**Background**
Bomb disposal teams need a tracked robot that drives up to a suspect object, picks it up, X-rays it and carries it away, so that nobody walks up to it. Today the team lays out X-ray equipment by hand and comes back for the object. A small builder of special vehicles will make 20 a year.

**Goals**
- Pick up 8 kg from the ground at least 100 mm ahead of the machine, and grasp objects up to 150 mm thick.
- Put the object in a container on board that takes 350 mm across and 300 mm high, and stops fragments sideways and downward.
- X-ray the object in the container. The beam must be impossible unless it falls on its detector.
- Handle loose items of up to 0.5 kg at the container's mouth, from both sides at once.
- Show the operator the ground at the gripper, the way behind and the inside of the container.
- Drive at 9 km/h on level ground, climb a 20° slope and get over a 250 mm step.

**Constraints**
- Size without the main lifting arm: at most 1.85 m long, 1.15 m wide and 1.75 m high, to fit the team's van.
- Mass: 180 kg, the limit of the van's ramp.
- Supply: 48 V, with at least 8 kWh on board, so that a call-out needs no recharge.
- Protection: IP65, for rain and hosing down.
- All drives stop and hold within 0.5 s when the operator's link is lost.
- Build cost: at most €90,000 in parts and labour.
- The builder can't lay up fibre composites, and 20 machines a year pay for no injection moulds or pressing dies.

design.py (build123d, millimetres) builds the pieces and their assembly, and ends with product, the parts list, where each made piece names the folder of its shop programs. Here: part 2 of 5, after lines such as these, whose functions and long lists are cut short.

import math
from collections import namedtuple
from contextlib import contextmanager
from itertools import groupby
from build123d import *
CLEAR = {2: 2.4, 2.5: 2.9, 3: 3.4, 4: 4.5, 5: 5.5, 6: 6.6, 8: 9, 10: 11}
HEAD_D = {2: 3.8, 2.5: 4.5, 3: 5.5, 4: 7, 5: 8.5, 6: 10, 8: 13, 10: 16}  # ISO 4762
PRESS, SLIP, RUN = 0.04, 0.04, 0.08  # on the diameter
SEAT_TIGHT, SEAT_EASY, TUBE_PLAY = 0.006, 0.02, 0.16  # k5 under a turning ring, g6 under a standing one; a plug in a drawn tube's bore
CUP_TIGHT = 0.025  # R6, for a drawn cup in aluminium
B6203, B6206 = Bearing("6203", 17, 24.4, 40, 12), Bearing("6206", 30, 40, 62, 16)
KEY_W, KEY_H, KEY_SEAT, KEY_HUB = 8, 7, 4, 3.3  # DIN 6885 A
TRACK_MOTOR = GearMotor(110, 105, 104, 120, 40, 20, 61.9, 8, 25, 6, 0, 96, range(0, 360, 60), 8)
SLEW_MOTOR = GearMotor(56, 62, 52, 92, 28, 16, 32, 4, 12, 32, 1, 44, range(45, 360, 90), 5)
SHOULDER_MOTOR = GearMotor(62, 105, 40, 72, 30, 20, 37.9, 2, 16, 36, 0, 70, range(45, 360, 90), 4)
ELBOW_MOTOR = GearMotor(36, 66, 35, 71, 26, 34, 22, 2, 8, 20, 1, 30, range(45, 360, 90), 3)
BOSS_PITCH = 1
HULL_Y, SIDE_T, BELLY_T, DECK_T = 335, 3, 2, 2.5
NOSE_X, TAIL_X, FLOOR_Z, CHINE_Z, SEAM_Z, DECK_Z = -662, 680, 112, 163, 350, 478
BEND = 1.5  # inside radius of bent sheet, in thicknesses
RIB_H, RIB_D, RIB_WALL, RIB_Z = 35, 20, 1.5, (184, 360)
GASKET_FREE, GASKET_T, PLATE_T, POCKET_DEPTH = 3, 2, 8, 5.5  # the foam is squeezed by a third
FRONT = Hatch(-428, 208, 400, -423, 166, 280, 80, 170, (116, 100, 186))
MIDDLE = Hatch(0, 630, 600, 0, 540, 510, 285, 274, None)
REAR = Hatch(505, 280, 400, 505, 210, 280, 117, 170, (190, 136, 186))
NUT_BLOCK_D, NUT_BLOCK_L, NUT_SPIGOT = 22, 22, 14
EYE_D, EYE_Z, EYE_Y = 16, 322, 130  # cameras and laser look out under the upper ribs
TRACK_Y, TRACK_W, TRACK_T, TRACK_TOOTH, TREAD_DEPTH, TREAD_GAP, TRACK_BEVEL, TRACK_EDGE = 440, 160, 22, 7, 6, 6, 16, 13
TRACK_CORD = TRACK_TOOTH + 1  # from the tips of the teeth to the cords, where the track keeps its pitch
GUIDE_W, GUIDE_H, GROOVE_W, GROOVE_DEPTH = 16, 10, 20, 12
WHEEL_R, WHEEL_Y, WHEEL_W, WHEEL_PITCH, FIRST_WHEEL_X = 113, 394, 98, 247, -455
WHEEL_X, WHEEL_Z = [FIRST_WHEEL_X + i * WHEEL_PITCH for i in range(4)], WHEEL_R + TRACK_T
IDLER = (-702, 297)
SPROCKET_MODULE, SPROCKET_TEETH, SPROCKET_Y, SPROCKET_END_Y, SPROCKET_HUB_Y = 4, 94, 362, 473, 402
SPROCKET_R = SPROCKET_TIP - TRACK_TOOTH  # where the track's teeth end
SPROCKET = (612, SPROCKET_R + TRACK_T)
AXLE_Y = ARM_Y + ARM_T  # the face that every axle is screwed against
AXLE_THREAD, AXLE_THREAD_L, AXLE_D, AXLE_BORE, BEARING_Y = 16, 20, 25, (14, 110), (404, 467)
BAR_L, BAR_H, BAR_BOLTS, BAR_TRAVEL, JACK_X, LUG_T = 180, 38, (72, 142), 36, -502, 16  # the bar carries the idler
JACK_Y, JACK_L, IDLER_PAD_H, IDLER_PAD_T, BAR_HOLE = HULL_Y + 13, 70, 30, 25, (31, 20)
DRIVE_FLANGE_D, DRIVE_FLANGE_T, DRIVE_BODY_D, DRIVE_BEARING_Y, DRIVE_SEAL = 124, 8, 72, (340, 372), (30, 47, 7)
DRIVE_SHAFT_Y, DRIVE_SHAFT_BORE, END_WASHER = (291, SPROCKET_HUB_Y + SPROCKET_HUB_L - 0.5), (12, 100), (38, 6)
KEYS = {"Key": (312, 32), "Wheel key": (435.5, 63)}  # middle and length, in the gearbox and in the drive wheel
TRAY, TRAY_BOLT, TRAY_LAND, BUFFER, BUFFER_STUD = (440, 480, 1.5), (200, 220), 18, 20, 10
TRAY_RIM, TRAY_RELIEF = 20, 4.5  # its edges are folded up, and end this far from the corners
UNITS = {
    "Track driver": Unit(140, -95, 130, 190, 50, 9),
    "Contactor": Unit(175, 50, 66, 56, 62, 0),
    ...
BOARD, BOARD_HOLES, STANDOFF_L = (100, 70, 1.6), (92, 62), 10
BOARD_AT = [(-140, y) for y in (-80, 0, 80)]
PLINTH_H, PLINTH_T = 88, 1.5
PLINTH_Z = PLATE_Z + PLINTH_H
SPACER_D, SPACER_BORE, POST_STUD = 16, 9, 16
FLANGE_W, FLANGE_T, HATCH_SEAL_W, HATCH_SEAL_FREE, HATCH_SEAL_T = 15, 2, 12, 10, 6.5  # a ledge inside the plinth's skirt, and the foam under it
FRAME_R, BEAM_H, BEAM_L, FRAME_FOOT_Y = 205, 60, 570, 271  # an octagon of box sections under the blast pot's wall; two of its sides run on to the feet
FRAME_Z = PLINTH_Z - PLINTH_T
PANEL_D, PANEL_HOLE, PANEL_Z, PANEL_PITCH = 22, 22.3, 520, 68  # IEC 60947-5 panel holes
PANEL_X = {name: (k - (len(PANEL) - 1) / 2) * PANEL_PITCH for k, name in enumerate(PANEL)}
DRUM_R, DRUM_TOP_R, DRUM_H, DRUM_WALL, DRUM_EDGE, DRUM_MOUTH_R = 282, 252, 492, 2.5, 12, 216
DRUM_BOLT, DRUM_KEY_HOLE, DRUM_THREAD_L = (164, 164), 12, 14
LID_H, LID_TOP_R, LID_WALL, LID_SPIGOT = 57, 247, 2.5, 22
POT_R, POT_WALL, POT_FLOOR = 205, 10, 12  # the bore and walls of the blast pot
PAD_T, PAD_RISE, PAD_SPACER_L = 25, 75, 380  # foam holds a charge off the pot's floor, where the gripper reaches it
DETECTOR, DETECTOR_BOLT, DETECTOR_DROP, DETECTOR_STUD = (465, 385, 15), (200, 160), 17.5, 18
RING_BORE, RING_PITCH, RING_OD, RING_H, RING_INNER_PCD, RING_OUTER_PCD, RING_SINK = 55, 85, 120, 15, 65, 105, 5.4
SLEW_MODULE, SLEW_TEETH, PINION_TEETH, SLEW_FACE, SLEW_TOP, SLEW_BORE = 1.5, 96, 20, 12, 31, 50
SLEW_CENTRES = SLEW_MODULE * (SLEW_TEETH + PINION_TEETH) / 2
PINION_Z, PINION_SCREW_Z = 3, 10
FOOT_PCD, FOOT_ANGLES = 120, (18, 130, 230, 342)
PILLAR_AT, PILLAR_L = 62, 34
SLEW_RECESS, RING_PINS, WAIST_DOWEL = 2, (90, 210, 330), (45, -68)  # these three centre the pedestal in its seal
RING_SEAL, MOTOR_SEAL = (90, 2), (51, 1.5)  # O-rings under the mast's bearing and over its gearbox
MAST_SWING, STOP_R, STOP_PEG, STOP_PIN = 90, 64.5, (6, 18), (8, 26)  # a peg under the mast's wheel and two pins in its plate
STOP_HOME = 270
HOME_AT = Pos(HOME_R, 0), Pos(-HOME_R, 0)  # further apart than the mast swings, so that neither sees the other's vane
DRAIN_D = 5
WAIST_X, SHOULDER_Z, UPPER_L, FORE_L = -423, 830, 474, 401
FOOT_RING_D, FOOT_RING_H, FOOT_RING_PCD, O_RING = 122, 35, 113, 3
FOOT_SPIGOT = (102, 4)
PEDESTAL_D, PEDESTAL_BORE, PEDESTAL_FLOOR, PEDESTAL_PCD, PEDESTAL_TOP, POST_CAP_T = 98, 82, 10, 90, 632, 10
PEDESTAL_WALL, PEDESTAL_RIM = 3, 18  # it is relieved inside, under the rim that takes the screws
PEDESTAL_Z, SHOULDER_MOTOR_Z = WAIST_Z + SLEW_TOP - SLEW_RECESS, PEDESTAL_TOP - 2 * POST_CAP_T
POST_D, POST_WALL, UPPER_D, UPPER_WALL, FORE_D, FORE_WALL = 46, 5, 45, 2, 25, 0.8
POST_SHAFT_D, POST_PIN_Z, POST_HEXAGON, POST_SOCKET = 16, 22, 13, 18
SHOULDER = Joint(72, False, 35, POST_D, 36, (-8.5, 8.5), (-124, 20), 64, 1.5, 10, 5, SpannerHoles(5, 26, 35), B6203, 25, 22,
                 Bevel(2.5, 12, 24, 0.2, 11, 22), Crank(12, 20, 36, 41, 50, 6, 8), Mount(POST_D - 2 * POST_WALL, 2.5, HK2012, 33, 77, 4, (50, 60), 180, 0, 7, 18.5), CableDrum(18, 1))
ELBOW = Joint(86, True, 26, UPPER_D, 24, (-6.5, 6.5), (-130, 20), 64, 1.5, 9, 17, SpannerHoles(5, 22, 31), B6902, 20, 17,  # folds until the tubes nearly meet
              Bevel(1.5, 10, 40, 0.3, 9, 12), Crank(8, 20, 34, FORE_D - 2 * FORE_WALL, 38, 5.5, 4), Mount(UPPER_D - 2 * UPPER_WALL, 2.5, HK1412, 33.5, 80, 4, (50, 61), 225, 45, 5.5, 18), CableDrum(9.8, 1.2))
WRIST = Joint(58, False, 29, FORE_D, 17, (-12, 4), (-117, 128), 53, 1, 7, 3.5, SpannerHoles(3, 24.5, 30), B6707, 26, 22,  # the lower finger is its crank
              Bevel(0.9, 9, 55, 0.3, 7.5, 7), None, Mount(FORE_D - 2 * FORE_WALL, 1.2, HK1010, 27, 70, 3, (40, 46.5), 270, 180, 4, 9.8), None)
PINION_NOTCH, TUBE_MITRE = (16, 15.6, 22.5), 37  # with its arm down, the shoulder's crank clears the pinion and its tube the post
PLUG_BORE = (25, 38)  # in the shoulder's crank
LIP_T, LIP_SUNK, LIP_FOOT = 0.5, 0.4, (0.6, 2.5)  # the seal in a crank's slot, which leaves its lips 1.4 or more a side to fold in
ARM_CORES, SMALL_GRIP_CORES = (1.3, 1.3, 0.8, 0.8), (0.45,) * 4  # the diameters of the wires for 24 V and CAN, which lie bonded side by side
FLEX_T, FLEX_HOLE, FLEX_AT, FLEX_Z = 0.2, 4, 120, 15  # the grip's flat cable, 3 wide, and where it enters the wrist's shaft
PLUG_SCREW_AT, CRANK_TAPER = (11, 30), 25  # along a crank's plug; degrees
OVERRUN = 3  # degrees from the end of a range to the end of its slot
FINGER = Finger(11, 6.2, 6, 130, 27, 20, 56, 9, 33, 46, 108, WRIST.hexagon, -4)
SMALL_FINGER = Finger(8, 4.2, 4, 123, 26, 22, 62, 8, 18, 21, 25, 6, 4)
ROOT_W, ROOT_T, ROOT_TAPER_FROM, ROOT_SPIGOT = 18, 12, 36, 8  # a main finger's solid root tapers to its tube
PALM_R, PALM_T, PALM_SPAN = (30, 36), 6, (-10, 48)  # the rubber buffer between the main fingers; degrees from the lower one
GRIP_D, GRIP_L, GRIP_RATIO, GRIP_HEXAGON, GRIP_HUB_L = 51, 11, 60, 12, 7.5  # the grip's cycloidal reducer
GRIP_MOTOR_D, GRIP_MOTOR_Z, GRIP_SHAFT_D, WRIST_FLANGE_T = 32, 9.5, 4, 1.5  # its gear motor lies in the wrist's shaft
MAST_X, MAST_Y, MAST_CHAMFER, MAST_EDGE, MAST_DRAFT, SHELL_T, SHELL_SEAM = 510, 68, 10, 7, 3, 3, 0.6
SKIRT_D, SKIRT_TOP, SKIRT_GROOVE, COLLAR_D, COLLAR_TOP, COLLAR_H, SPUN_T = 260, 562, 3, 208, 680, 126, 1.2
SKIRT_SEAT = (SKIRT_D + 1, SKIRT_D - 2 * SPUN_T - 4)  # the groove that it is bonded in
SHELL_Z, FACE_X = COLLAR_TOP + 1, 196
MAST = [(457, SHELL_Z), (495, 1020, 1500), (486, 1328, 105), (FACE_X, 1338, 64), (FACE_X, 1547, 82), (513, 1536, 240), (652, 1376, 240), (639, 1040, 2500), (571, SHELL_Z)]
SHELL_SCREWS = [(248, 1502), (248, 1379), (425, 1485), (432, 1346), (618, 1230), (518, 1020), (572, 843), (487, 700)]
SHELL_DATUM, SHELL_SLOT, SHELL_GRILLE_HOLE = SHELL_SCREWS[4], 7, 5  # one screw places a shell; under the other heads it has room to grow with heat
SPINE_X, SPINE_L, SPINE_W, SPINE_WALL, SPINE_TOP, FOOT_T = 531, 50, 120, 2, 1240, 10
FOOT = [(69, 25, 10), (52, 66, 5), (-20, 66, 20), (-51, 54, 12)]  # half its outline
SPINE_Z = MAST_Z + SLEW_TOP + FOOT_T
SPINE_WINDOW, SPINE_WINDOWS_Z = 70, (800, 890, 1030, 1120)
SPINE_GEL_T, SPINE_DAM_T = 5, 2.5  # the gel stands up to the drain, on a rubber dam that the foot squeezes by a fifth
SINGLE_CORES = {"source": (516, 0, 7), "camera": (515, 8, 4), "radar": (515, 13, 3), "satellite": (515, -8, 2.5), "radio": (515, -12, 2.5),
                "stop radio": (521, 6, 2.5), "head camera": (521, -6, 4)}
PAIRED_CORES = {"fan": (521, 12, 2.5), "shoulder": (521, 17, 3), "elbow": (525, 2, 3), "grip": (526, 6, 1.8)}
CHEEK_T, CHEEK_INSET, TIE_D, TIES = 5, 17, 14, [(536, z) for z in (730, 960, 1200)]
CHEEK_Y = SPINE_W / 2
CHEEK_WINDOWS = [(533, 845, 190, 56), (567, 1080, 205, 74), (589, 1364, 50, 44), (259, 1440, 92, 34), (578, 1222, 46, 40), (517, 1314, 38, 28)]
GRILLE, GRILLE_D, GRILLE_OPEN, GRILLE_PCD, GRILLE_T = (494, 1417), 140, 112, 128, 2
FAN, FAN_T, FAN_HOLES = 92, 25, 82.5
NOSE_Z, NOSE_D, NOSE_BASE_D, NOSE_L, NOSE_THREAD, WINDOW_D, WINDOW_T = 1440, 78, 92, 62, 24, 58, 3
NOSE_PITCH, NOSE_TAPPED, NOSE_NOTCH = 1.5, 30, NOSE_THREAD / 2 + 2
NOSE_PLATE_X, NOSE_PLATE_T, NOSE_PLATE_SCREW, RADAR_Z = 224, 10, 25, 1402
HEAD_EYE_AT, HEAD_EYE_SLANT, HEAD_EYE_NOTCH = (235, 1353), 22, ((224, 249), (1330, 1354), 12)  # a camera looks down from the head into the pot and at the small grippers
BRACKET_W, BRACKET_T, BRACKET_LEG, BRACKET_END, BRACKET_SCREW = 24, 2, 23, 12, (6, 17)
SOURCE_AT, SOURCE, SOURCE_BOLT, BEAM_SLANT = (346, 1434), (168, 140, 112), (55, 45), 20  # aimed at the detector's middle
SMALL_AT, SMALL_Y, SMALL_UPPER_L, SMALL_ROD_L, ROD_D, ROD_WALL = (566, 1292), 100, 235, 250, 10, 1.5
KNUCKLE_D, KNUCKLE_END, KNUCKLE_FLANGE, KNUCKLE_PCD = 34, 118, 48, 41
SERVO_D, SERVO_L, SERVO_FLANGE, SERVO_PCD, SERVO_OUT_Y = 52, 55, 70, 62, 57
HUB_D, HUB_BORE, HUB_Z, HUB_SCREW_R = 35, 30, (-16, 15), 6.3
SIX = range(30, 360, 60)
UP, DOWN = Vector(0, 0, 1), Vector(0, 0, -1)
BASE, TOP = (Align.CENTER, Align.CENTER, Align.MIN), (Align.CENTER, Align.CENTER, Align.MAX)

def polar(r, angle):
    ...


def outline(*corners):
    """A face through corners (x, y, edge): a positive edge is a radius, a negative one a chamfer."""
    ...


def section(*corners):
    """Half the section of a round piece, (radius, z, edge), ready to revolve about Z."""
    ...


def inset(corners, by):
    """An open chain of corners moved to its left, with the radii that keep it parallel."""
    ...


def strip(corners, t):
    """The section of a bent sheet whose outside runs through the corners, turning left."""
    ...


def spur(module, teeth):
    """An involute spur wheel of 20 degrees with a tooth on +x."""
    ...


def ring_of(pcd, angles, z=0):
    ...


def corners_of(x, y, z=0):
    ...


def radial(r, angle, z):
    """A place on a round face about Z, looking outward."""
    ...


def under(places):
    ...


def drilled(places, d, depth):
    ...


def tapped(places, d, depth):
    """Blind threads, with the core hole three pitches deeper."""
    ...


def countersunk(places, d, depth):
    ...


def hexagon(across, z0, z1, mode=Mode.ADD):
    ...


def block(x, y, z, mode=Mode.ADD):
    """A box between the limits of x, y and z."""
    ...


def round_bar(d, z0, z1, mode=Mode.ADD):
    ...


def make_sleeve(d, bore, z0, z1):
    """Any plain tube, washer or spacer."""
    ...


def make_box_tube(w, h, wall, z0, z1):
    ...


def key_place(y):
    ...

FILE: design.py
def make_drive_shaft():
    (y0, y1), (inner, outer) = DRIVE_SHAFT_Y, DRIVE_BEARING_Y
    end, seat = (TRACK_MOTOR.shaft_d - SEAT_EASY) / 2, (B6206.bore + SEAT_TIGHT) / 2
    with BuildPart() as shaft:
        revolve(section((0, y0), (end, y0, -1), (end, inner - 2), (seat, inner - 2, -1), (seat, inner + B6206.width), (seat + 3, inner + B6206.width),
                        (seat + 3, outer), (seat, outer), (seat, SPROCKET_HUB_Y, -0.4), (end, SPROCKET_HUB_Y), (end, y1, -1), (0, y1)))
        for y, length in KEYS.values():
            with BuildSketch(Plane(key_place(y))):
                SlotOverall(length, KEY_W)
            extrude(amount=KEY_H, mode=Mode.SUBTRACT)
        drilled(under([Pos(0, 0, y0)]), *DRIVE_SHAFT_BORE)
        tapped([Pos(0, 0, y1)], 10, 23)
    return shaft.part


def make_drive_housing():
    """Its flange is bedded on the hull with sealant."""
    flange, body, seat, seal = DRIVE_FLANGE_D / 2, DRIVE_BODY_D / 2, (B6206.od - PRESS / 2) / 2, DRIVE_SEAL[1] / 2
    face, shoulder, end = HULL_Y + DRIVE_FLANGE_T, DRIVE_BEARING_Y[1] + B6206.width, SPROCKET_HUB_Y - 2
    with BuildPart() as housing:
        revolve(section((seat, HULL_Y, -1), (flange, HULL_Y), (flange, face, -1), (body, face, 2), (body, end, -3), (seal, end, -0.8),
                        (seal, end - DRIVE_SEAL[2]), (seal - 2, end - DRIVE_SEAL[2]), (seal - 2, shoulder), (seat, shoulder)))
        drilled(ring_of(TRACK_MOTOR.pcd, TRACK_MOTOR.angles, face), CLEAR[8], DRIVE_FLANGE_T)
    return housing.part


def make_idler_bar():
    t = AXLE_Y - HULL_Y
    with BuildPart() as bar:
        with BuildSketch():
            add(outline((-BAR_H / 2, -BAR_H / 2, BAR_H / 2 - 1), (BAR_L, -BAR_H / 2, 3), (BAR_L, BAR_H / 2, 3), (-BAR_H / 2, BAR_H / 2, BAR_H / 2 - 1)))
            with Locations(*((x, 0) for x in BAR_BOLTS)):
                SlotCenterToCenter(BAR_TRAVEL, CLEAR[10], mode=Mode.SUBTRACT)
        extrude(amount=t)
        drilled([Pos(0, 0, t)], AXLE_THREAD, t)
        drilled([Pos(BAR_HOLE[0], 0, t)], BAR_HOLE[1], t)
    return bar.part


TRACK_WHEELS = [(SPROCKET, SPROCKET_R), (IDLER, WHEEL_R), ((FIRST_WHEEL_X, WHEEL_Z), WHEEL_R)]


def track_wraps():
    """Centre, radius, first angle and wrap of the track on each of its three corner wheels, anticlockwise."""
    leaves = [math.degrees(math.atan2(b[1] - a[1], b[0] - a[0]) - math.acos((ra - rb) / math.dist(a, b)))
              for (a, ra), (b, rb) in zip(TRACK_WHEELS, TRACK_WHEELS[1:] + TRACK_WHEELS[:1])]
    return [(Vector(c), r, leaves[i - 1], (leaves[i] - leaves[i - 1]) % 360) for i, (c, r) in enumerate(TRACK_WHEELS)]


def track_loop(out, z=0):
    """The line that lies this far outside the track's running face."""
    arcs = [[c + Vector(*polar(r + out, start + f * wrap), z) for f in (0, 0.5, 1)] for c, r, start, wrap in track_wraps()]
    return Wire([e for a, b in zip(arcs, arcs[1:] + arcs[:1]) for e in (Edge.make_three_point_arc(*a), Edge.make_line(a[2], b[0]))])


def make_track():
    """Drive teeth and a guide rib inside, a tread block over every fourth tooth outside. At the cords, its pitch is the drive wheel's."""
    line, pitch = track_loop(TRACK_CORD), 2 * math.pi * (SPROCKET_R + TRACK_CORD) / SPROCKET_TEETH
    teeth = round(line.length / pitch)
    spots = [Plane(line @ (k / teeth), x_dir=line % (k / teeth), z_dir=UP) for k in range(teeth)]  # y points inward
    tooth = [(-4, TRACK_CORD - TRACK_TOOTH), (-1.6, TRACK_CORD), (1.6, TRACK_CORD), (4, TRACK_CORD - TRACK_TOOTH)]
    half = TRACK_W / 2
    with BuildPart() as track:
        add(Solid.make_loft([track_loop(out, z) for out, z in ((TRACK_EDGE, -half), (TRACK_T, TRACK_BEVEL - half), (TRACK_T, half - TRACK_BEVEL), (TRACK_EDGE, half))], ruled=True))
        with Locations(*(spot.location * Pos(0, TRACK_CORD - TRACK_T) for spot in spots[2::4])):
            Box(TREAD_GAP, 2 * TREAD_DEPTH, TRACK_W, mode=Mode.SUBTRACT)
        inside = outline(*(tuple(spot.from_local_coords(p))[:2] for spot in spots for p in tooth))
        extrude([Pos(0, 0, z) * inside for z in (-half, GUIDE_W / 2)], half - GUIDE_W / 2, dir=UP, mode=Mode.SUBTRACT)
        extrude(Face(track_loop(-GUIDE_H)), half, both=True, mode=Mode.SUBTRACT)
    return track.part


# ================================================================ tray, plinth and drum
def unit_screws(unit):
    """Two or four screws from below hold each unit on the tray."""
    if unit.fins:
        return corners_of(unit.length / 2 - 10, unit.width / 2 - 10)
    return [Pos(s * (unit.length / 2 - 10), 0) for s in (-1, 1)]


def board_screws():
    return [Pos(x, y) * p for x, y in BOARD_AT for p in corners_of(BOARD_HOLES[0] / 2, BOARD_HOLES[1] / 2)]


def make_tray():
    top, half_x, half_y = Pos(0, 0, TRAY[2]), TRAY[0] / 2, TRAY[1] / 2
    pan = lambda half: strip([(-half, TRAY_RIM), (-half, 0), (half, 0), (half, TRAY_RIM)], TRAY[2])
    with BuildPart() as tray:
        extrude(Plane.XZ * pan(half_x), half_y - TRAY_RELIEF, both=True)
        extrude(Plane.YZ * pan(half_y), half_x - TRAY_RELIEF, both=True)
        with BuildSketch():
            for x, y, length, width in [*(unit[:4] for unit in UNITS.values() if unit.fins), *((*at, *BOARD[:2]) for at in BOARD_AT)]:
                with Locations((x, y)):
                    RectangleRounded(length - 2 * TRAY_LAND, width - 2 * TRAY_LAND, 8)
        extrude(amount=TRAY[2], mode=Mode.SUBTRACT)
        drilled(corners_of(*TRAY_BOLT, TRAY[2]), CLEAR[6], TRAY[2])
        drilled([top * Pos(u.x, u.y) * p for u in UNITS.values() for p in unit_screws(u)], CLEAR[4], TRAY[2])
        drilled([top * p for p in board_screws()], CLEAR[3], TRAY[2])
    return tray.part


def make_driver_board():
    """Two H-bridges with brake outputs, encoder inputs and CAN."""
    with BuildPart() as board:
        Box(*BOARD, align=BASE)
        drilled(corners_of(BOARD_HOLES[0] / 2, BOARD_HOLES[1] / 2, BOARD[2]), 3.2, BOARD[2])
    return board.part


FLANGE_Z, PLINTH_INSIDE = DECK_Z + HATCH_SEAL_T, (MIDDLE.length - 2 * PLINTH_T, MIDDLE.width - 2 * PLINTH_T)
PLINTH_RELIEF = (BEND + 1) * PLINTH_T + 0.75
PANEL_PLACES = [Pos(x, MIDDLE.width / 2, PANEL_Z - PLINTH_Z) * Rot(-90, 0, 0) for x in PANEL_X.values()]


def make_plinth():
    """A folded pan with its top on z = 0; its corners are filled and rounded with sealant."""
    x, y = MIDDLE.length / 2, MIDDLE.width / 2
    pan = lambda half: strip([(half, -PLINTH_H), (half, 0), (-half, 0), (-half, -PLINTH_H)], PLINTH_T)
    with BuildPart() as plinth:
        extrude(Plane.XZ * pan(x), y - PLINTH_RELIEF, both=True)
        extrude(Plane.YZ * pan(y), x - PLINTH_RELIEF, both=True)
        drilled(corners_of(MIDDLE.screw_x, MIDDLE.screw_y), 8.5, PLINTH_T)
        drilled(corners_of(*DRUM_BOLT), NUT_SPIGOT + 0.3, PLINTH_T)
        drilled(PANEL_PLACES, PANEL_HOLE, PLINTH_T)
    return plinth.part


def plinth_band(inside, width):
    """A band that runs round this far inside the plinth's walls."""
    with BuildSketch() as band:
        Rectangle(*(size - 2 * inside for size in PLINTH_INSIDE))
        chamfer(band.vertices(), PLINTH_RELIEF - PLINTH_T)
        RectangleRounded(*(size - 2 * (inside + width) for size in PLINTH_INSIDE), 5, mode=Mode.SUBTRACT)
    return band.sketch


def make_plinth_flange():
    """Welded all round inside the plinth, whose skirt reaches on down past the foam."""
    with BuildPart() as flange:
        extrude(plinth_band(0, FLANGE_W), FLANGE_T)
    return flange.part


def make_middle_gasket():
    """Closed-cell EPDM foam at its free thickness, bonded under the flange; it still seals where the deck is 2 out of flat."""
    with BuildPart() as gasket:
        extrude(plinth_band((FLANGE_W - HATCH_SEAL_W) / 2, HATCH_SEAL_W), HATCH_SEAL_FREE)
    return gasket.part


def make_frame_beam():
    """Across the plinth, from foot to foot."""
    return make_box_tube(RIB_D, BEAM_H, RIB_WALL, -BEAM_L / 2, BEAM_L / 2)


def make_frame_header():
    """Between the two beams."""
    return make_box_tube(RIB_D, RIB_H, RIB_WALL, RIB_D / 2 - FRAME_R, FRAME_R - RIB_D / 2)


BRACE_HALF = math.sqrt(2) * (FRAME_R - RIB_D / 2) - FRAME_R  # along its middle line


def make_frame_brace():
    """Mitred across a corner of beam and header; x points away from the pot's axis."""
    with BuildPart() as brace:
        add(make_box_tube(RIB_D, RIB_H, RIB_WALL, -FRAME_R, FRAME_R))
        for s in (-1, 1):
            split(bisect_by=Plane((0, 0, s * BRACE_HALF), z_dir=(1, 0, s)), keep=Keep.BOTTOM)
    return brace.part


def make_frame_foot():
    """Stands on the deck, over a web of the hull."""
    with BuildPart() as foot:
        Box(RIB_D, RIB_D, FRAME_Z - BEAM_H - DECK_Z, align=BASE)
    return foot.part


def make_corner_sealant():
    """Rounds a plinth's corner, whose top is the origin, and backs it inside down to the flange."""
    edge, wall, back = -PLINTH_RELIEF, -PLINTH_T, -2 * PLINTH_RELIEF
    with BuildPart() as sealant:
        block((edge, 0), (edge, 0), (-PLINTH_H, 0))
        fillet(sealant.edges().filter_by(lambda line: sorted(line.center())[1] > -0.1), (BEND + 1) * PLINTH_T)
        extrude(Pos(0, 0, edge) * outline((wall, edge), (edge, wall), (back, back)), PLINTH_H, dir=DOWN, mode=Mode.SUBTRACT)
        extrude(Pos(0, 0, edge) * outline((wall, edge), (edge, wall), (back, wall), (wall, back)), PLINTH_Z + edge - FLANGE_Z - FLANGE_T, dir=DOWN)
    return sealant.part


def make_plinth_post():
    """Screwed down on a deck nut; the plinth is drawn down on it, and on the frame's feet."""
    r, top = SPACER_D / 2, PLINTH_H - PLINTH_T
    with BuildPart() as post:
        revolve(section((0, -POST_STUD), (4, -POST_STUD, -0.8), (4, -2.5), (3.2, -2.5), (3.2, 0), (r, 0), (r, top, -0.5), (0, top)))
        tapped([Pos(0, 0, top)], 8, 17)
        drilled([radial(r, 0, top / 2)], 5, SPACER_D)  # for a tommy bar
    return post.part


def make_detector_spacer():
    """Welded under a beam of the frame; the shield hangs on its stud, with the detector on it."""
    r = SPACER_D / 2
    with BuildPart() as spacer:
        revolve(section((0, -DETECTOR_STUD), (4, -DETECTOR_STUD, -0.8), (4, -2), (3.2, -2), (3.2, 0), (r, 0), (r, DETECTOR_DROP, -1), (0, DETECTOR_DROP)))
    return spacer.part


DRUM = [(0, 0), (DRUM_R, 0, DRUM_EDGE), (DRUM_TOP_R, DRUM_H, 7), (0, DRUM_H)]
LID = [(0, 8 - LID_SPIGOT), (90, 8 - LID_SPIGOT, 10), (102, 4 - LID_SPIGOT, 10), (160, 4 - LID_SPIGOT, 10), (172, -LID_SPIGOT, 10), (POT_R - 6, -LID_SPIGOT, 6), (POT_R - 2, 0, 0.8), (DRUM_TOP_R, 0, 6), (LID_TOP_R, LID_H, 16),
       (110, LID_H, 10), (100, LID_H - 35, 8), (34, LID_H - 35, 6), (30, LID_H - 2, 8), (0, LID_H - 2)]  # a sunk knob for the main gripper


def make_hollow(outside, wall):
    """A closed, rotomoulded body."""
    with BuildPart() as body:
        revolve(section(*outside))
        revolve(section(*inset(outside, wall)), mode=Mode.SUBTRACT)
    return body.part


def make_drum():
    """The weather jacket: its two openings hold the blast pot upright, and a key reaches its bolts from under the lid."""
    with BuildPart() as drum:
        add(make_hollow(DRUM, DRUM_WALL))
        round_bar(2 * DRUM_MOUTH_R, 0, DRUM_H, Mode.SUBTRACT)
        drilled(corners_of(*DRUM_BOLT, DRUM_WALL), CLEAR[8], DRUM_WALL)
        drilled(corners_of(*DRUM_BOLT, DRUM_H), DRUM_KEY_HOLE, DRUM_WALL)
    return drum.part


def make_lid():
    """Keeps the rain out. It is light and loose, so that a blast throws it off and vents upward."""
    return make_hollow(LID, LID_WALL)


def make_floor_pad():
    with BuildPart() as pad:
        round_bar(2 * POT_R - 1, 0, PAD_T)
    return pad.part


def make_pad_spacer():
    """Two stand on edge, halved into a cross."""
    with BuildPart() as spacer:
        Box(PAD_SPACER_L, PAD_RISE, PAD_T)
        block((-PAD_T / 2, PAD_T / 2), (0, PAD_RISE), (-PAD_T, PAD_T), Mode.SUBTRACT)
    return spacer.part


# ================================================================ slewing unit; z = 0 is the top of its plate
EIGHT = range(0, 360, 45)
SLEW_MOTOR_AT = Pos(0, SLEW_CENTRES)


def slew_holes():
    """What the crossed roller bearing and the gear motor need in their plate."""
    drilled([Pos()], RING_PITCH + 2, PLATE_T)
    drilled(ring_of(RING_OUTER_PCD, EIGHT), 5, PLATE_T)
    drilled([SLEW_MOTOR_AT], SLEW_MOTOR.boss_d + 0.1, PLATE_T)
    drilled([SLEW_MOTOR_AT * p for p in ring_of(SLEW_MOTOR.pcd, SLEW_MOTOR.angles)], CLEAR[5], PLATE_T)


def ring_pins(z=0):
    return ring_of(RING_OD + 6, RING_PINS, z)


def waist_dowels(z=0):
    return [Pos(s * WAIST_DOWEL[0], s * WAIST_DOWEL[1], z) for s in (-1, 1)]


def stop_pins(z=0):
    reach = MAST_SWING + OVERRUN + math.degrees((STOP_PEG[0] + STOP_PIN[0]) / 2 / STOP_R)
    return ring_of(2 * STOP_R, (STOP_HOME - reach, STOP_HOME + reach), z)


def stop_peg(z=0):
    return ring_of(2 * STOP_R, [STOP_HOME], z)


def face_groove(ring):
    """Outside diameter, bore and depth of the groove that squeezes an O-ring by a quarter."""
    bore, cord = ring
    return bore + 2.4 * cord, bore - 0.4 * cord, 0.75 * cord


def make_waist_base():
    half, nose = PILLAR_AT + 14, SLEW_CENTRES + 32
    with BuildPart() as base:
        extrude(outline((-half, -half, 14), (half, -half, 14), (half, half, 14), (30, nose, 14), (-30, nose, 14), (-half, half, 14)), PLATE_T, dir=DOWN)
        slew_holes()
        drilled(corners_of(PILLAR_AT, PILLAR_AT), CLEAR[8], PLATE_T)
        drilled(ring_pins() + waist_dowels(), 6, PLATE_T)
    return base.part


def make_pillar():
    return make_sleeve(SPACER_D, SPACER_BORE, 0, PILLAR_L)


def foot_plate(hatch, axis_x):
    with BuildSketch() as plate, Locations((hatch.x - axis_x, 0)):
        RectangleRounded(hatch.length, hatch.width, 5)
        with Locations(*corners_of(hatch.screw_x, hatch.screw_y)):
            Circle(CLEAR[8] / 2, mode=Mode.SUBTRACT)
    return plate.sketch


def plate_pockets(hatch, axis_x):
    length, near, far = hatch.pocket
    with BuildSketch(Plane.XY.offset(-PLATE_T)) as pockets, Locations((hatch.x - axis_x, 0)), GridLocations(0, near + far, 1, 2):
        RectangleRounded(length, far - near, 12)
    return pockets.sketch


def make_arm_plate():
    with BuildPart() as plate:
        extrude(foot_plate(FRONT, WAIST_X), PLATE_T, dir=DOWN)
        extrude(plate_pockets(FRONT, WAIST_X), POCKET_DEPTH, mode=Mode.SUBTRACT)
        drilled([Pos()], FOOT_SPIGOT[0], PLATE_T)
        drilled(waist_dowels(), 6, PLATE_T)
        countersunk(under(ring_of(FOOT_RING_PCD, range(0, 360, 90), -PLATE_T)), 4, PLATE_T)
        drilled(corners_of(PILLAR_AT, PILLAR_AT), 8, PLATE_T)
    return plate.part


def make_mast_plate():
    with BuildPart() as plate:
        extrude(foot_plate(REAR, MAST_X), PLATE_T, dir=DOWN)
        extrude(plate_pockets(REAR, MAST_X), POCKET_DEPTH, mode=Mode.SUBTRACT)
        slew_holes()
        add(make_sleeve(*SKIRT_SEAT, -SKIRT_GROOVE, 0), mode=Mode.SUBTRACT)
        for seal, face in ((RING_SEAL, FLIP), (MOTOR_SEAL, SLEW_MOTOR_AT * Pos(0, 0, -PLATE_T))):
            outside, bore, depth = face_groove(seal)
            add(face * make_sleeve(outside, bore, 0, depth), mode=Mode.SUBTRACT)
        drilled([*stop_pins(), *HOME_AT], STOP_PIN[0], PLATE_T)
    return plate.part


def make_slew_wheel():
    bore, pilot, teeth = SLEW_BORE / 2, (RING_BORE - SLIP) / 2, SLEW_TOP - SLEW_FACE
    with BuildPart() as wheel:
        extrude(Pos(0, 0, teeth) * spur(SLEW_MODULE, SLEW_TEETH), SLEW_FACE, dir=UP)
        revolve(section((0, RING_H - 3), (pilot, RING_H - 3, -0.5), (pilot, RING_H), (39, RING_H), (39, teeth), (0, teeth)))
        round_bar(2 * bore, 0, SLEW_TOP, Mode.SUBTRACT)
        drilled([Pos(0, 0, SLEW_TOP)], PEDESTAL_D + RUN, SLEW_RECESS)
        drilled(stop_peg(SLEW_TOP), STOP_PEG[0], SLEW_FACE)
        drilled(ring_of(RING_INNER_PCD, EIGHT, SLEW_TOP), CLEAR[5], SLEW_TOP - RING_H)
        drilled(ring_of(RING_INNER_PCD, EIGHT, SLEW_TOP), 9.5, 6)
        drilled(ring_of(FOOT_PCD, FOOT_ANGLES, SLEW_TOP), 6, SLEW_FACE)
    return wheel.part


def make_slew_pinion():
    teeth = SLEW_TOP - SLEW_FACE - 2
    with BuildPart() as pinion:
        extrude(Pos(0, 0, teeth) * spur(SLEW_MODULE, PINION_TEETH), SLEW_FACE + 1, dir=UP)
        round_bar(25, PINION_Z, teeth)
        round_bar(SLEW_MOTOR.shaft_d, 0, 2 * SLEW_TOP, Mode.SUBTRACT)
        drilled([radial(12.5, 0, PINION_SCREW_Z)], 6, 12.5)
    return pinion.part


# ================================================================ main arm
O_RING_Z = FOOT_RING_H - 8


def make_foot_ring():
    """Bedded on the arm plate with sealant."""
    bore, groove = PEDESTAL_D / 2 + 0.3, PEDESTAL_D / 2 + 0.88 * O_RING
    spigot, low = (FOOT_SPIGOT[0] - RUN) / 2, -FOOT_SPIGOT[1]
    with BuildPart() as ring:
        revolve(section((bore, low, -0.6), (spigot, low, -0.4), (spigot, 0), (FOOT_RING_D / 2, 0), (FOOT_RING_D / 2, FOOT_RING_H, -1.5), (bore, FOOT_RING_H, -0.5),
                        (bore, O_RING_Z + 2), (groove, O_RING_Z + 2), (groove, O_RING_Z - 2), (bore, O_RING_Z - 2)))
        tapped(under(ring_of(FOOT_RING_PCD, range(0, 360, 90))), 4, 10)
    return ring.part


PEDESTAL_H = PEDESTAL_TOP - POST_CAP_T - PEDESTAL_Z


def make_pedestal():
    r, bore, hole = PEDESTAL_D / 2, PEDESTAL_BORE / 2, SLEW_BORE / 2
    relief = [(bore, PEDESTAL_H - PEDESTAL_RIM), (r - PEDESTAL_WALL, PEDESTAL_H - PEDESTAL_RIM), (r - PEDESTAL_WALL, PEDESTAL_FLOOR + 2), (bore, PEDESTAL_FLOOR + 2)]
    with BuildPart() as pedestal:
        revolve(section((hole, 0, -0.5), (r, 0, -0.5), (r, PEDESTAL_H, -1), (bore, PEDESTAL_H, -0.5), *relief, (bore, PEDESTAL_FLOOR), (hole, PEDESTAL_FLOOR, -1)))
        drilled(ring_of(RING_INNER_PCD, EIGHT, PEDESTAL_FLOOR), CLEAR[5], PEDESTAL_FLOOR)
        tapped(ring_of(PEDESTAL_PCD, SIX, PEDESTAL_H), 4, 12)
    return pedestal.part


POST_Z = 2 * POST_CAP_T - 2  # the post's foot, over the gear motor's face
CABLE_SLOT, SLOT_CABLE_Z = (30, 14, 13), 7  # length, width, depth; where the cables lie
POST_DAM_T, POST_DAM_X = 2, (20.5, 29.5)


def cable_slot():
    with BuildSketch() as slot, Locations((PEDESTAL_BORE / 2 - 1.5 - CABLE_SLOT[0] / 2, 0)):
        RectangleRounded(*CABLE_SLOT[:2], 4.5)
    return slot.sketch


def make_post_cap():
    """Closes the pedestal, on which it is bedded with sealant; carries the post above and the shoulder's gear motor below, on z = 0."""
    r, spigot, bore, top = PEDESTAL_D / 2, (PEDESTAL_BORE - SLIP) / 2, (SHOULDER_MOTOR.boss_d + 0.1) / 2, 2 * POST_CAP_T
    with BuildPart() as cap:
        revolve(section((bore, 0, -0.5), (spigot, 0, -0.5), (spigot, POST_CAP_T), (r, POST_CAP_T), (r, top, -1), (POST_D / 2 + 0.1, top), (POST_D / 2 + 0.1, POST_Z), (bore, POST_Z)))
        drilled(ring_of(PEDESTAL_PCD, SIX, top), CLEAR[4], POST_CAP_T)
        tapped(under(ring_of(SHOULDER_MOTOR.pcd, SHOULDER_MOTOR.angles)), 4, 12)
        extrude(cable_slot(), CABLE_SLOT[2], mode=Mode.SUBTRACT)
    return cap.part


def make_post_plug(t):
    """Across the post cap's cable slot, round the wires: a rubber dam, or the gel between the two."""
    with BuildPart() as plug:
        with BuildSketch():
            Rectangle(*CABLE_SLOT[1:], align=(Align.CENTER, Align.MIN))
            with Locations((0, SLOT_CABLE_Z)):
                RectangleRounded(sum(ARM_CORES) + 0.2, max(ARM_CORES) + 0.2, 0.5, mode=Mode.SUBTRACT)
        extrude(amount=t / 2, both=True)
    return plug.part


POST_L = SHOULDER_Z - SHOULDER_MOTOR_Z  # from the gear motor's face to the shoulder's axis


def mount_screws(joint, d, axis_z):
    """On a round of this size whose z runs to the joint's axis."""
    return [radial(d / 2, joint.mount.screw_turn, axis_z - at) for at in joint.mount.screw_at]


def mount_holes(joint, wall, axis_z):
    """Close holes, drilled from the housing's axis once the tube is welded on."""
    drilled(mount_screws(joint, joint.tube_d, axis_z), joint.mount.screw + 0.1, 3 * wall)


def saddle(d, z):
    """Cuts a tube's end to lie on a barrel."""
    with Locations((0, 0, z)):
        Cylinder(d / 2, d, rotation=(0, 90, 0), mode=Mode.SUBTRACT)


def make_post():
    """Bored after welding and heat treatment to T6, in one cut with the shoulder's inlet: the bore holds the pinion's bush against the teeth's force."""
    with BuildPart() as post:
        add(make_sleeve(POST_D, POST_D - 2 * POST_WALL, POST_Z, POST_L - 30.5))
        saddle(SHOULDER.d, POST_L)
        mount_holes(SHOULDER, POST_WALL, POST_L)
        drilled([radial(POST_D / 2, 180, POST_Z + 8)], DRAIN_D, 2 * POST_WALL)  # the well below it is packed with grease
    return post.part

def make_post_shaft():
    """Cross-pinned on the gear motor's shaft; its hexagon turns the bevel pinion, and takes none of the teeth's side load."""
    socket, r, shoulder = SHOULDER_MOTOR.shaft_d / 2, POST_SHAFT_D / 2, POST_L - SHOULDER.mount.back - 1
    with BuildPart() as shaft:
        revolve(section((socket, 4, -0.5), (13, 4, -0.5), (13, 44, -3), (r, 44, 1), (r, shoulder), (0, shoulder), (0, 37), (socket, 37)))
        hexagon(POST_HEXAGON - SLIP, shoulder, shoulder + POST_SOCKET)
        drilled([radial(13, 0, POST_PIN_Z)], 6, 26)
    return shaft.part


def mount_stop(joint):
    """From a joint's axis to where the mount's shoulder meets the housing."""
    return tube_seat(joint) if joint.ball else joint.d / 2


def boss_thread(motor):
    """Length of the thread that takes a gearbox's boss, and of its core hole."""
    return motor.boss_h + 2 * BOSS_PITCH, motor.boss_h + 4.5 * BOSS_PITCH


def needle_places(joint, motor):
    """Where the mount's two bearings begin."""
    mount = joint.mount
    rear = 0 if motor is SHOULDER_MOTOR else motor.boss_h + 0.5 if motor.screw else boss_thread(motor)[1]
    return rear, mount.back - mount.front - mount.needle.width


MOTOR_SCREW_GRIP = 24  # of the mount, under the heads of the elbow gearbox's screws


def make_mount(joint, motor):
    """A plug in a link's tube, with the gear motor on z = 0. Its nose centres in the housing and its shoulder stops there; the cables pass its flat, on +x.

    The post's bush has no shoulder: the bored post centres it over its whole length, and its screws place it."""
    mount, (rear, front) = joint.mount, needle_places(joint, motor)
    play = SLIP if joint is SHOULDER else TUBE_PLAY
    r, nose, stop, length = (mount.d - play) / 2, (joint.inlet - SLIP) / 2, mount.back - mount_stop(joint), mount.back - mount.front
    seat, waist = (mount.needle.od - CUP_TIGHT) / 2, mount.needle.bore / 2 + 1
    shoulder = [(r, stop), (nose, stop)] if nose < r else []
    with BuildPart() as plug:
        revolve(section((seat, 0), (r, 0, -0.4), *shoulder, (nose, length, -0.3), (seat, length, -0.3), (seat, front),
                        (waist, front), (waist, rear + mount.needle.width), (seat, rear + mount.needle.width)))
        with Locations((mount.d - mount.flat, 0)):
            Box(mount.d, mount.d, length, align=BASE, mode=Mode.SUBTRACT)
        drilled([Rot(0, 0, -mount.turn) * p for p in mount_screws(joint, mount.d, mount.back)], mount.screw, mount.d / 2)
        if motor is ELBOW_MOTOR:
            round_bar(motor.boss_d + SLIP, 0, rear, Mode.SUBTRACT)
            drilled(ring_of(motor.pcd, motor.angles, stop), CLEAR[motor.screw], stop)
            drilled(ring_of(motor.pcd, motor.angles, stop), HEAD_D[motor.screw] + 0.3, stop - MOTOR_SCREW_GRIP)
        elif not motor.screw:
            round_bar(motor.boss_d, 0, boss_thread(motor)[0], Mode.SUBTRACT)
            round_bar(motor.boss_d - BOSS_PITCH, 0, rear, Mode.SUBTRACT)
    return plug.part


def tube_seat(joint):
    """From a joint's axis to the end of the tube that is welded on its housing."""
    return math.sqrt(joint.d**2 - joint.tube_d**2) / 2


def plug_start(joint):
    return joint.d / 2 + 0.6


def plug_screws(joint, tube_d):
    return [radial(tube_d / 2, 180, plug_start(joint) + at) for at in PLUG_SCREW_AT]


def tube_mitre():
    """Ends of the cut across the upper tube's lower lip, (y, z)."""
    y, slope = -SHOULDER.crank.wide / 2, math.tan(math.radians(TUBE_MITRE))
    return [(y + run, plug_start(SHOULDER) - run * slope) for run in (-y, -UPPER_D / 3)]


def make_upper_tube():
    near, far = tube_mitre()
    with BuildPart() as tube:
        add(make_sleeve(UPPER_D, UPPER_D - 2 * UPPER_WALL, 33, UPPER_L - tube_seat(ELBOW)))
        saddle(SHOULDER.d + 1, 0)
        extrude(Plane.YZ * outline(near, far, (far[0], near[1])), UPPER_D, both=True, mode=Mode.SUBTRACT)
        drilled(plug_screws(SHOULDER, UPPER_D), CLEAR[4], 2 * UPPER_WALL)
        mount_holes(ELBOW, UPPER_WALL, UPPER_L)
    return tube.part


def make_forearm():
    with BuildPart() as tube:
        add(make_sleeve(FORE_D, FORE_D - 2 * FORE_WALL, plug_start(ELBOW), FORE_L - 26.5))
        saddle(WRIST.d, FORE_L)
        drilled(plug_screws(ELBOW, FORE_D), CLEAR[4], 3 * FORE_WALL)
        mount_holes(WRIST, FORE_WALL, FORE_L)
    return tube.part


def side_cutter(d):
    """Diameter and arbor of the cutter that slots a housing, and the radius on which it goes round."""
    cutter, arbor = (50, 12) if d > 50 else (32, 8)
    return cutter, arbor, (d + arbor) / 2 + 1


def slot_ends(d, bore, swing, wide):
    """Where the cutter stops, so that a crank of this width runs a little past both ends of its swing."""
    cutter, _, centre = side_cutter(d)
    spare = min(math.acos((r**2 + centre**2 - cutter**2 / 4) / (2 * r * centre)) - math.asin(wide / 2 / r) for r in (bore / 2, d / 2))
    return swing[0] - OVERRUN + math.degrees(spare), swing[1] + OVERRUN - math.degrees(spare)


def cut_slot(d, ends, z0, z1, mode=Mode.SUBTRACT):
    cutter, _, centre = side_cutter(d)
    path = Edge.make_three_point_arc(*(polar(centre, a) for a in (ends[0], sum(ends) / 2, ends[1])))
    with BuildSketch(Plane.XY.offset(z0)) as swept:
        SlotArc(path, cutter)
    extrude(swept.sketch, z1 - z0, dir=UP, mode=mode)


def crank_section(joint):
    """Width and thickness of what passes the slot."""
    return (joint.crank.wide, joint.crank.thick) if joint.crank else (ROOT_W, ROOT_T)


def housing_slot(joint):
    return slot_ends(joint.d, housing_bore(joint), joint.swing, crank_section(joint)[0])


def housing_bore(joint):
    return joint.thread - joint.pitch


def cable_way(joint):
    """Beside the inlet, in line with the mount's flat."""
    across_z, y = polar(joint.mount.way_at, joint.mount.turn)
    return Pos(-joint.d / 2, y, -across_z) * Rot(0, -90, 0)


def make_housing(joint):
    """A barrel or the middle of a ball, about z. The link before it comes from -x, and is welded on over a mandrel that fits the inlet."""
    inlet = Pos(-joint.d / 2, 0) * Rot(0, -90, 0)
    with BuildPart() as housing:
        if joint.ball:
            Sphere(joint.d / 2)
            round_bar(joint.d + 2, -joint.half, joint.half, Mode.INTERSECT)
            block((-joint.d, -tube_seat(joint)), (-joint.d, joint.d), (-joint.d, joint.d), Mode.SUBTRACT)
        else:
            round_bar(joint.d, -joint.half, joint.half)
        round_bar(housing_bore(joint), -joint.half, joint.half, Mode.SUBTRACT)
        drilled([Pos(0, 0, joint.half), Pos(0, 0, -joint.half) * Rot(180, 0, 0)], joint.thread, joint.cap_l + 0.5)
        drilled([inlet], joint.inlet, joint.d / 2)
        drilled([cable_way(joint)], joint.mount.way_d, joint.d / 2)
        cut_slot(joint.d, housing_slot(joint), *joint.slot)
    return housing.part


def make_slot_seal(joint, below, above):
    """Two lips, each bonded by its foot to a wall of the slot, meet along its middle. Each folds inward where a crank stands, at its angle."""
    (z0, z1), (first, last), (wide, thick), (foot, deep) = joint.slot, housing_slot(joint), crank_section(joint), LIP_FOOT
    middle, r = (z0 + z1) / 2, math.sqrt(joint.d**2 / 4 - joint.ball * z1**2) - LIP_SUNK
    with BuildPart() as seal:
        add(make_sleeve(2 * r, 2 * (r - deep), z0, z1))
        round_bar(2 * (r - LIP_T), z0 + foot, z1 - foot, Mode.SUBTRACT)
        cut_slot(joint.d, (first, last), z0, z1, Mode.INTERSECT)
        cut_slot(joint.d, (first + OVERRUN, last - OVERRUN), middle - 0.02, middle + 0.02)
        if joint.ball:
            block((-joint.d, -tube_seat(joint)), (-joint.d, joint.d), (z0, z1), Mode.SUBTRACT)
        for s, angle in ((-1, below), (1, above)):
            face, spread = middle + s * (thick / 2 + 0.02), math.degrees(math.asin((wide + 1) / 2 / r))
            with Locations(Rot(0, 0, angle) * Pos(r, 0, (middle + face) / 2)):
                Box(wide, wide + 0.1, abs(face - middle), mode=Mode.SUBTRACT)
            fold = section((r, face), (r, face + s * LIP_T), (r - thick / 2, face + s * LIP_T), (r - thick / 2, face))
            revolve(Rot(0, 0, angle - spread) * fold, Axis.Z, 2 * spread)
    return seal.part


def spanner_holes(joint):
    return ring_of(2 * joint.pins.r, (90, 270), joint.half + joint.cap_t)


def make_cap(joint):
    """Screwed into the housing with a pin spanner; it holds the shaft's bearing, which slides onto its journal."""
    thread, relief, seat, b = joint.thread / 2, joint.thread / 2 - 0.8 * joint.pitch, (joint.bearing.od - PRESS / 4) / 2, joint.bearing
    mouth, floor, end = joint.half - joint.cap_l, joint.seat + b.width, joint.half + joint.cap_t
    recess = [(seat, joint.seat, -0.3), (thread - 3.5, joint.seat), (thread - 3.5, mouth)] if joint.seat > mouth else [(seat, mouth, -0.5)]
    with BuildPart() as cap:
        revolve(section((0, floor + 0.5), (b.od / 2 - 1.5, floor + 0.5), (b.od / 2 - 1.5, floor), (seat, floor), *recess, (thread, mouth, -0.7 * joint.pitch),
                        (thread, joint.half - 2 * joint.pitch), (relief, joint.half - 2 * joint.pitch), (relief, joint.half),
                        (joint.d / 2, joint.half), (joint.d / 2, end, 0 if joint.ball else joint.cap_t - 0.5), (0, end)))
        if joint.ball:
            Sphere(joint.d / 2, mode=Mode.INTERSECT)
        drilled(spanner_holes(joint), joint.pins.d, end - joint.pins.floor)
    return cap.part


def crank_faces(joint):
    return (-joint.crank.thick / 2, joint.crank.thick / 2) if joint.crank else (FINGER.z + 0.1, FINGER.z + ROOT_T / 2)


def journal_sizes(joint):
    """The radii of a shaft's journal and shoulder, and where it ends."""
    return (joint.bearing.bore - SEAT_EASY) / 2, joint.bearing.ring / 2 - 0.3, joint.seat + joint.bearing.width


def shank_r(joint):
    """Of a joint's shaft, on the side of the wires."""
    return min(journal_sizes(joint)[1], joint.hexagon / 2 - 0.1)


def make_joint_shaft(joint):
    """Wheel and crank sit on its hexagon; the collar takes the wheel's thrust to the bearing."""
    (journal, shoulder, end), near, collar, back = journal_sizes(joint), shank_r(joint), round(0.66 * joint.hexagon), joint.bevel.back
    with BuildPart() as shaft:
        revolve(section((0, -end), (journal, -end, -0.4), (journal, -joint.seat), (near, -joint.seat), (near, back), (collar, back), (collar, back + 2.5, -0.4),
                        (shoulder, back + 2.5), (shoulder, joint.seat), (journal, joint.seat), (journal, end, -0.4), (0, end)))
        hexagon(joint.hexagon + PRESS / 2, crank_faces(joint)[0], back)
    return shaft.part


def make_wrist_shaft():
    """A cup for the grip's gear motor. Its flange backs the wheel and keeps the flat cable from the teeth; the reducer's carrier is its other half."""
    (journal, shoulder, end), start, back, bore = journal_sizes(WRIST), crank_faces(WRIST)[0], WRIST.bevel.back, (GRIP_MOTOR_D + RUN) / 2
    with BuildPart() as shaft:
        revolve(section((0, back), (GRIP_D / 2, back), (GRIP_D / 2, back + WRIST_FLANGE_T), (shoulder, back + WRIST_FLANGE_T), (shoulder, WRIST.seat), (journal, WRIST.seat),
                        (journal, end, -0.4), (bore, end, -0.3), (bore, GRIP_MOTOR_Z), (0, GRIP_MOTOR_Z)))
        hexagon(WRIST.hexagon + PRESS / 2, start, back)
        hexagon(GRIP_HEXAGON, start, GRIP_MOTOR_Z, Mode.SUBTRACT)
        drilled([radial(shoulder, FLEX_AT, FLEX_Z)], FLEX_HOLE, 2 * (shoulder - bore))
    return shaft.part


def rod_end(eye, neck, *corners):
    """Half the section of a ball on the origin, which tapers to a neck along +y and goes on through these corners."""
    x, z = polar(eye / 2, CRANK_TAPER)
    corners = [(x, z), (neck, z + (x - neck) / math.tan(math.radians(CRANK_TAPER))), *corners, (0, -eye / 2)]
    ball = [Edge.make_three_point_arc(*(polar(eye / 2, a) for a in (a0, (a0 + a1) / 2, a1))) for a0, a1 in ((-90, 0), (0, CRANK_TAPER))]
    return Face(Wire([*ball, *(Edge.make_line(a, b) for a, b in zip(corners, corners[1:]))]))


def flatten_eye(joint, length):
    """Flats along a rod end, and the hexagon through them."""
    thick = crank_section(joint)[1]
    for s in (-1, 1):
        block(sorted((s * thick / 2, s * joint.d)), (-joint.d, joint.d), (-joint.d, length), Mode.SUBTRACT)
    extrude(Plane.YZ * outline(*(polar(joint.hexagon / math.sqrt(3), a) for a in SIX)), thick, both=True, mode=Mode.SUBTRACT)


def crank_profile(joint):
    """Half the section as turned: a ball, a taper to the neck, the plug and the cable duct."""
    crank, start = joint.crank, plug_start(joint)
    r, end, duct = (crank.plug_d - TUBE_PLAY) / 2, start + crank.plug_l, crank.duct / 2
    neck, floor = min(crank.wide / 2, r), duct_mouth(joint) - duct - 0.5
    step = [(neck, start), (r, start + crank.cone)] if neck < r else []
    return rod_end(crank.eye, neck, *step, (r, end - 0.8), (r - 0.8, end), (duct, end), (duct, floor), (0, floor))


def duct_mouth(joint):
    return joint.crank.eye / 2 + joint.crank.duct


def make_crank(joint, screw=None):
    """A flat eye on the joint's axis, x, and a plug along z for the next tube. The cables run through it."""
    crank = joint.crank
    with BuildPart() as part:
        revolve(Plane.XZ * crank_profile(joint), Axis.Z)
        flatten_eye(joint, plug_start(joint))
        drilled([radial(crank.thick / 2, 0, duct_mouth(joint))], crank.duct, crank.thick)
        if screw:
            drilled(plug_screws(joint, crank.plug_d), screw, crank.plug_d)
        if joint is SHOULDER:
            d, aside, along = PINION_NOTCH
            drilled([Pos(0, -aside) * radial(crank.thick / 2, 0, along)], d, crank.thick)
            end, (bore, depth) = plug_start(joint) + crank.plug_l, PLUG_BORE
            revolve(section((0, end), (bore / 2, end), (bore / 2, end - depth), (0, end - depth - 0.3 * bore)), Axis.Z, mode=Mode.SUBTRACT)
    return part.part


def drum_sizes(joint):
    """The radius of a cable drum's core, and that on which the wires pass its disc."""
    core = shank_r(joint) + 0.3 + joint.drum.wall
    return core, core + joint.crank.duct / 2 + 0.2


def make_cable_drum(joint):
    """Bonded on a crank, which lies along x. The wires wind on its core behind the disc, and its spout leads them past the gears into the crank."""
    (disc, wall), (core, hole), duct, face = joint.drum, drum_sizes(joint), joint.crank.duct, -joint.crank.thick / 2
    with BuildPart() as drum:
        round_bar(2 * core, 0.5 - joint.seat, face)
        round_bar(housing_bore(joint) - 1, -disc - wall, -disc)
        for width, mode in ((duct + 2 * wall, Mode.ADD), (duct, Mode.SUBTRACT)):
            with BuildSketch(Plane.XY.offset(face)), Locations(((hole + duct_mouth(joint)) / 2, 0)):
                SlotCenterToCenter(duct_mouth(joint) - hole, width)
            extrude(amount=-disc - face, mode=mode)
        drilled([Pos(hole, 0, -disc)], duct, wall)
        round_bar(2 * (core - wall), -joint.seat, face, Mode.SUBTRACT)
    return drum.part


def root_profile():
    """Half the section as turned: a ball, the taper and a spigot for the tube."""
    spigot, end = (FINGER.bore - TUBE_PLAY) / 2, FINGER.root + ROOT_SPIGOT
    return rod_end(FINGER.eye, ROOT_W / 2, (ROOT_W / 2, ROOT_TAPER_FROM), (FINGER.d / 2, FINGER.root), (spigot, FINGER.root), (spigot, end - 0.5), (spigot - 0.5, end), (0, end))


def make_finger_root():
    """Along z, with its eye on x. Two of these lap like scissors; 8 kg and the full grip give 110 MPa in the lap."""
    with BuildPart() as root:
        revolve(Plane.XZ * root_profile(), Axis.Z)
        flatten_eye(WRIST, FINGER.root)
        drilled([Pos(0.1, 0) * Rot(0, 90, 0)], 2 * FINGER.lap, ROOT_T)
    return root.part


def make_palm_pad():
    """Bonded to the lower finger's side; it keeps a load off the wrist."""
    (inner, outer), (start, end) = PALM_R, PALM_SPAN
    with BuildPart() as pad:
        revolve(Rot(0, 0, start) * section((inner, 0), (outer, 0), (outer, PALM_T), (inner, PALM_T)), Axis.Z, end - start)
    return pad.part


def make_small_finger_root():
    """Two of these lap like scissors. The finger's middle plane is z = 0."""
    finger, half = SMALL_FINGER, SMALL_FINGER.d / 2
    with BuildPart() as root:
        with BuildSketch() as flat:
            Circle(finger.eye / 2)
            Rectangle(finger.root, finger.d, align=(Align.MIN, Align.CENTER))
            fillet([v for v in flat.vertices() if 1 < v.X < finger.eye / 2], 4)
            RegularPolygon(finger.hexagon / 2, 6, major_radius=False, mode=Mode.SUBTRACT)
        extrude(amount=half, both=True)
        round_bar(2 * finger.lap, -0.1, half, Mode.SUBTRACT)
        drilled(ring_of(2 * HUB_SCREW_R, (90, 270)), 2.5, half)
    return root.part


def make_finger(finger):
    """A tube that starts at its root and bends toward +y at the knee."""
    knee = Vector(finger.knee, 0)
    with BuildPart() as tube:
        with BuildLine():
            FilletPolyline((finger.root, 0), knee, knee + Vector(polar(finger.straight, finger.spread)), radius=2 * finger.d)
        with BuildSketch(Plane.YZ.offset(finger.root)):
            Circle(finger.d / 2)
            Circle(finger.bore / 2, mode=Mode.SUBTRACT)
        sweep()
    return tube.part


# ================================================================ mast; flat pieces have y up
def mast_outline(by, bottom=SHELL_Z):
    """The hook, this far inside its widest line, and drawn on straight or cut short at the bottom."""
    chain = inset(MAST, -by)
    for end, next_to in ((0, 1), (-1, -2)):
        (x0, z0, _), (x1, z1, _) = chain[end], chain[next_to]
        chain[end] = (x0 + (x1 - x0) * (bottom - z0) / (z1 - z0), bottom)
    return outline(*chain)


def mast_body(wall=0, below=0, bottom=SHELL_Z):
    """Half of the mast's skin, or with a wall the room inside it."""
    lean, knee = math.tan(math.radians(MAST_DRAFT)), MAST_Y - MAST_CHAMFER - 0.44 * wall
    levels = [(-below, wall - below * lean), (knee, wall + knee * lean), (MAST_Y - wall, wall + knee * lean + MAST_Y - wall - knee)]
    body = Solid.make_loft([(Pos(0, 0, z) * mast_outline(by, bottom)).outer_wire() for z, by in levels], ruled=True)
    level = lambda edge: abs((edge @ 0).Z - (edge @ 1).Z) < 1e-4 and edge.center().Z > knee - 1 and edge.center().Y > bottom + 1
    return body.fillet(MAST_EDGE - wall, body.edges().filter_by(level))


def grille_screws(z):
    return [Pos(*GRILLE) * p for p in ring_of(GRILLE_PCD, range(0, 360, 90), z)]


def shell_slots():
    """Each points at the screw that places the shell."""
    with BuildSketch(Plane.XY.offset(MAST_Y)) as slots:
        for x, z in (p for p in SHELL_SCREWS if p != SHELL_DATUM):
            with Locations((x, z)):
                SlotOverall(SHELL_SLOT, CLEAR[4], rotation=math.degrees(math.atan2(z - SHELL_DATUM[1], x - SHELL_DATUM[0])))
    return slots.sketch


def make_shell(far=False):
    with BuildPart() as shell:
        add(mast_body(below=-SHELL_SEAM / 2))
        add(mast_body(SHELL_T, 1, SHELL_Z - 5), mode=Mode.SUBTRACT)
        drilled([Pos(*GRILLE, MAST_Y)], GRILLE_OPEN, SHELL_T)
        drilled([Pos(*SMALL_AT, MAST_Y)], KNUCKLE_D + 2, SHELL_T)
        drilled([Pos(*SHELL_DATUM, MAST_Y)], CLEAR[4], SHELL_T)
        extrude(shell_slots(), SHELL_T, dir=DOWN, mode=Mode.SUBTRACT)
        drilled(grille_screws(MAST_Y), SHELL_GRILLE_HOLE, SHELL_T)
        block((FACE_X - 5, FACE_X + 10), (NOSE_Z - NOSE_NOTCH, NOSE_Z + NOSE_NOTCH), (0, NOSE_NOTCH), Mode.SUBTRACT)
        block(*HEAD_EYE_NOTCH[:2], (0, HEAD_EYE_NOTCH[2]), Mode.SUBTRACT)
        if far:
            mirror(about=Plane.XZ, mode=Mode.REPLACE)
    return shell.part


def cheek_screws(z):
    """Countersunk screws through a cheek, by what they hold."""
    return {"ties": [Pos(*p, z) for p in TIES],
            "source": [Pos(*SOURCE_AT) * p for p in corners_of(*SOURCE_BOLT, z)],
            "fan": [Pos(*GRILLE) * p for p in corners_of(FAN_HOLES / 2, FAN_HOLES / 2, z)],
            "nose": [Pos(NOSE_PLATE_X + NOSE_PLATE_T / 2, NOSE_Z + s * NOSE_PLATE_SCREW, z) for s in (-1, 1)],
            "servo": [Pos(*SMALL_AT) * p for p in ring_of(SERVO_PCD, range(45, 360, 90), z)]}


def bracket_screws(z):
    """On the left cheek."""
    return [Pos(*HEAD_EYE_AT, z) * Rot(0, 0, -HEAD_EYE_SLANT) * Pos(s * BRACKET_SCREW[0], BRACKET_SCREW[1]) for s in (-1, 1)]


def make_camera_bracket():
    """A shelf with its underside on z = 0, and a leg for the left cheek at -x."""
    with BuildPart() as bracket:
        extrude(Plane.XZ * strip([(-CHEEK_Y, BRACKET_LEG), (-CHEEK_Y, 0), (BRACKET_END, 0)], BRACKET_T), BRACKET_W / 2, both=True)
        drilled([Pos(0, 0, BRACKET_T)], EYE_D + 0.4, BRACKET_T)
        drilled([Pos(BRACKET_T - CHEEK_Y, s * BRACKET_SCREW[0], BRACKET_SCREW[1]) * Rot(0, 90, 0) for s in (-1, 1)], CLEAR[4], BRACKET_T)
    return bracket.part


def make_cheek(far=False):
    """The frame plate behind each shell."""
    top = CHEEK_Y + CHEEK_T
    with BuildPart() as cheek:
        with BuildSketch(Plane.XY.offset(CHEEK_Y)):
            add(mast_outline(CHEEK_INSET, SHELL_Z + 6))
            for x, z, length, width in CHEEK_WINDOWS:
                with Locations((x, z)):
                    SlotOverall(length, width, rotation=85, mode=Mode.SUBTRACT)
            with Locations(SOURCE_AT):  # open at the top, so that the antenna looks out through plastic; the source bridges it
                add(outline((-42, -55, 20), (42, -55, 20), (42, 62, 10), (90, 100), (-90, 100), (-42, 62, 10)), mode=Mode.SUBTRACT)
        extrude(amount=CHEEK_T)
        drilled([Pos(*GRILLE, top)], FAN - 2, CHEEK_T)
        drilled([Pos(*SMALL_AT, top)], KNUCKLE_FLANGE + 2, CHEEK_T)
        drilled([Pos(*p, top) for p in SHELL_SCREWS], 4, CHEEK_T)
        drilled(grille_screws(top), 3, CHEEK_T)
        for held, d in (("ties", 5), ("source", 5), ("fan", 4), ("nose", 4), ("servo", 3)):
            countersunk(cheek_screws(top)[held], d, CHEEK_T)
        if far:
            mirror(about=Plane.XZ, mode=Mode.REPLACE)
        else:
            drilled(bracket_screws(top), 4, CHEEK_T)
    return cheek.part


def make_spine():
    with BuildPart() as spine:
        add(make_box_tube(SPINE_L, SPINE_W, SPINE_WALL, SPINE_Z, SPINE_TOP))
        drilled([Pos(x - SPINE_X, CHEEK_Y, z) * Rot(-90, 0, 0) for x, z in TIES], TIE_D + 0.1, SPINE_W)
        drilled([Pos(x - SPINE_X, CHEEK_Y, z) * Rot(-90, 0, 0) for x, z in SHELL_SCREWS if abs(x - SPINE_X) < SPINE_L / 2], 6, SPINE_W)
        drilled([radial(SPINE_L / 2, 0, z) for z in SPINE_WINDOWS_Z], SPINE_WINDOW, SPINE_L)
        drilled([radial(SPINE_L / 2, 0, SPINE_Z + SPINE_GEL_T + DRAIN_D / 2)], DRAIN_D, SPINE_WALL)
    return spine.part


def make_tie():
    with BuildPart() as tie:
        revolve(section((0, -CHEEK_Y), (TIE_D / 2, -CHEEK_Y, -0.5), (TIE_D / 2, CHEEK_Y, -0.5), (0, CHEEK_Y)))
        tapped([Pos(0, 0, CHEEK_Y), Pos(0, 0, -CHEEK_Y) * Rot(180, 0, 0)], 5, 13)
    return tie.part


def mast_duct():
    with BuildSketch() as duct, Locations((11, 0)):
        SlotOverall(44, 22, rotation=90)
    return duct.sketch


def make_mast_foot():
    with BuildPart() as foot:
        extrude(outline(*FOOT, *((x, -y, r) for x, y, r in FOOT[::-1])), FOOT_T, dir=UP)
        drilled(ring_of(FOOT_PCD, FOOT_ANGLES, FOOT_T), CLEAR[6], FOOT_T)
        extrude(mast_duct(), FOOT_T, mode=Mode.SUBTRACT)
    return foot.part


def core_holes(top):
    for x, y, d in [*SINGLE_CORES.values(), *((x, s * y, d) for x, y, d in PAIRED_CORES.values() for s in (-1, 1))]:
        drilled([Pos(x - MAST_X, y, top)], d, top)
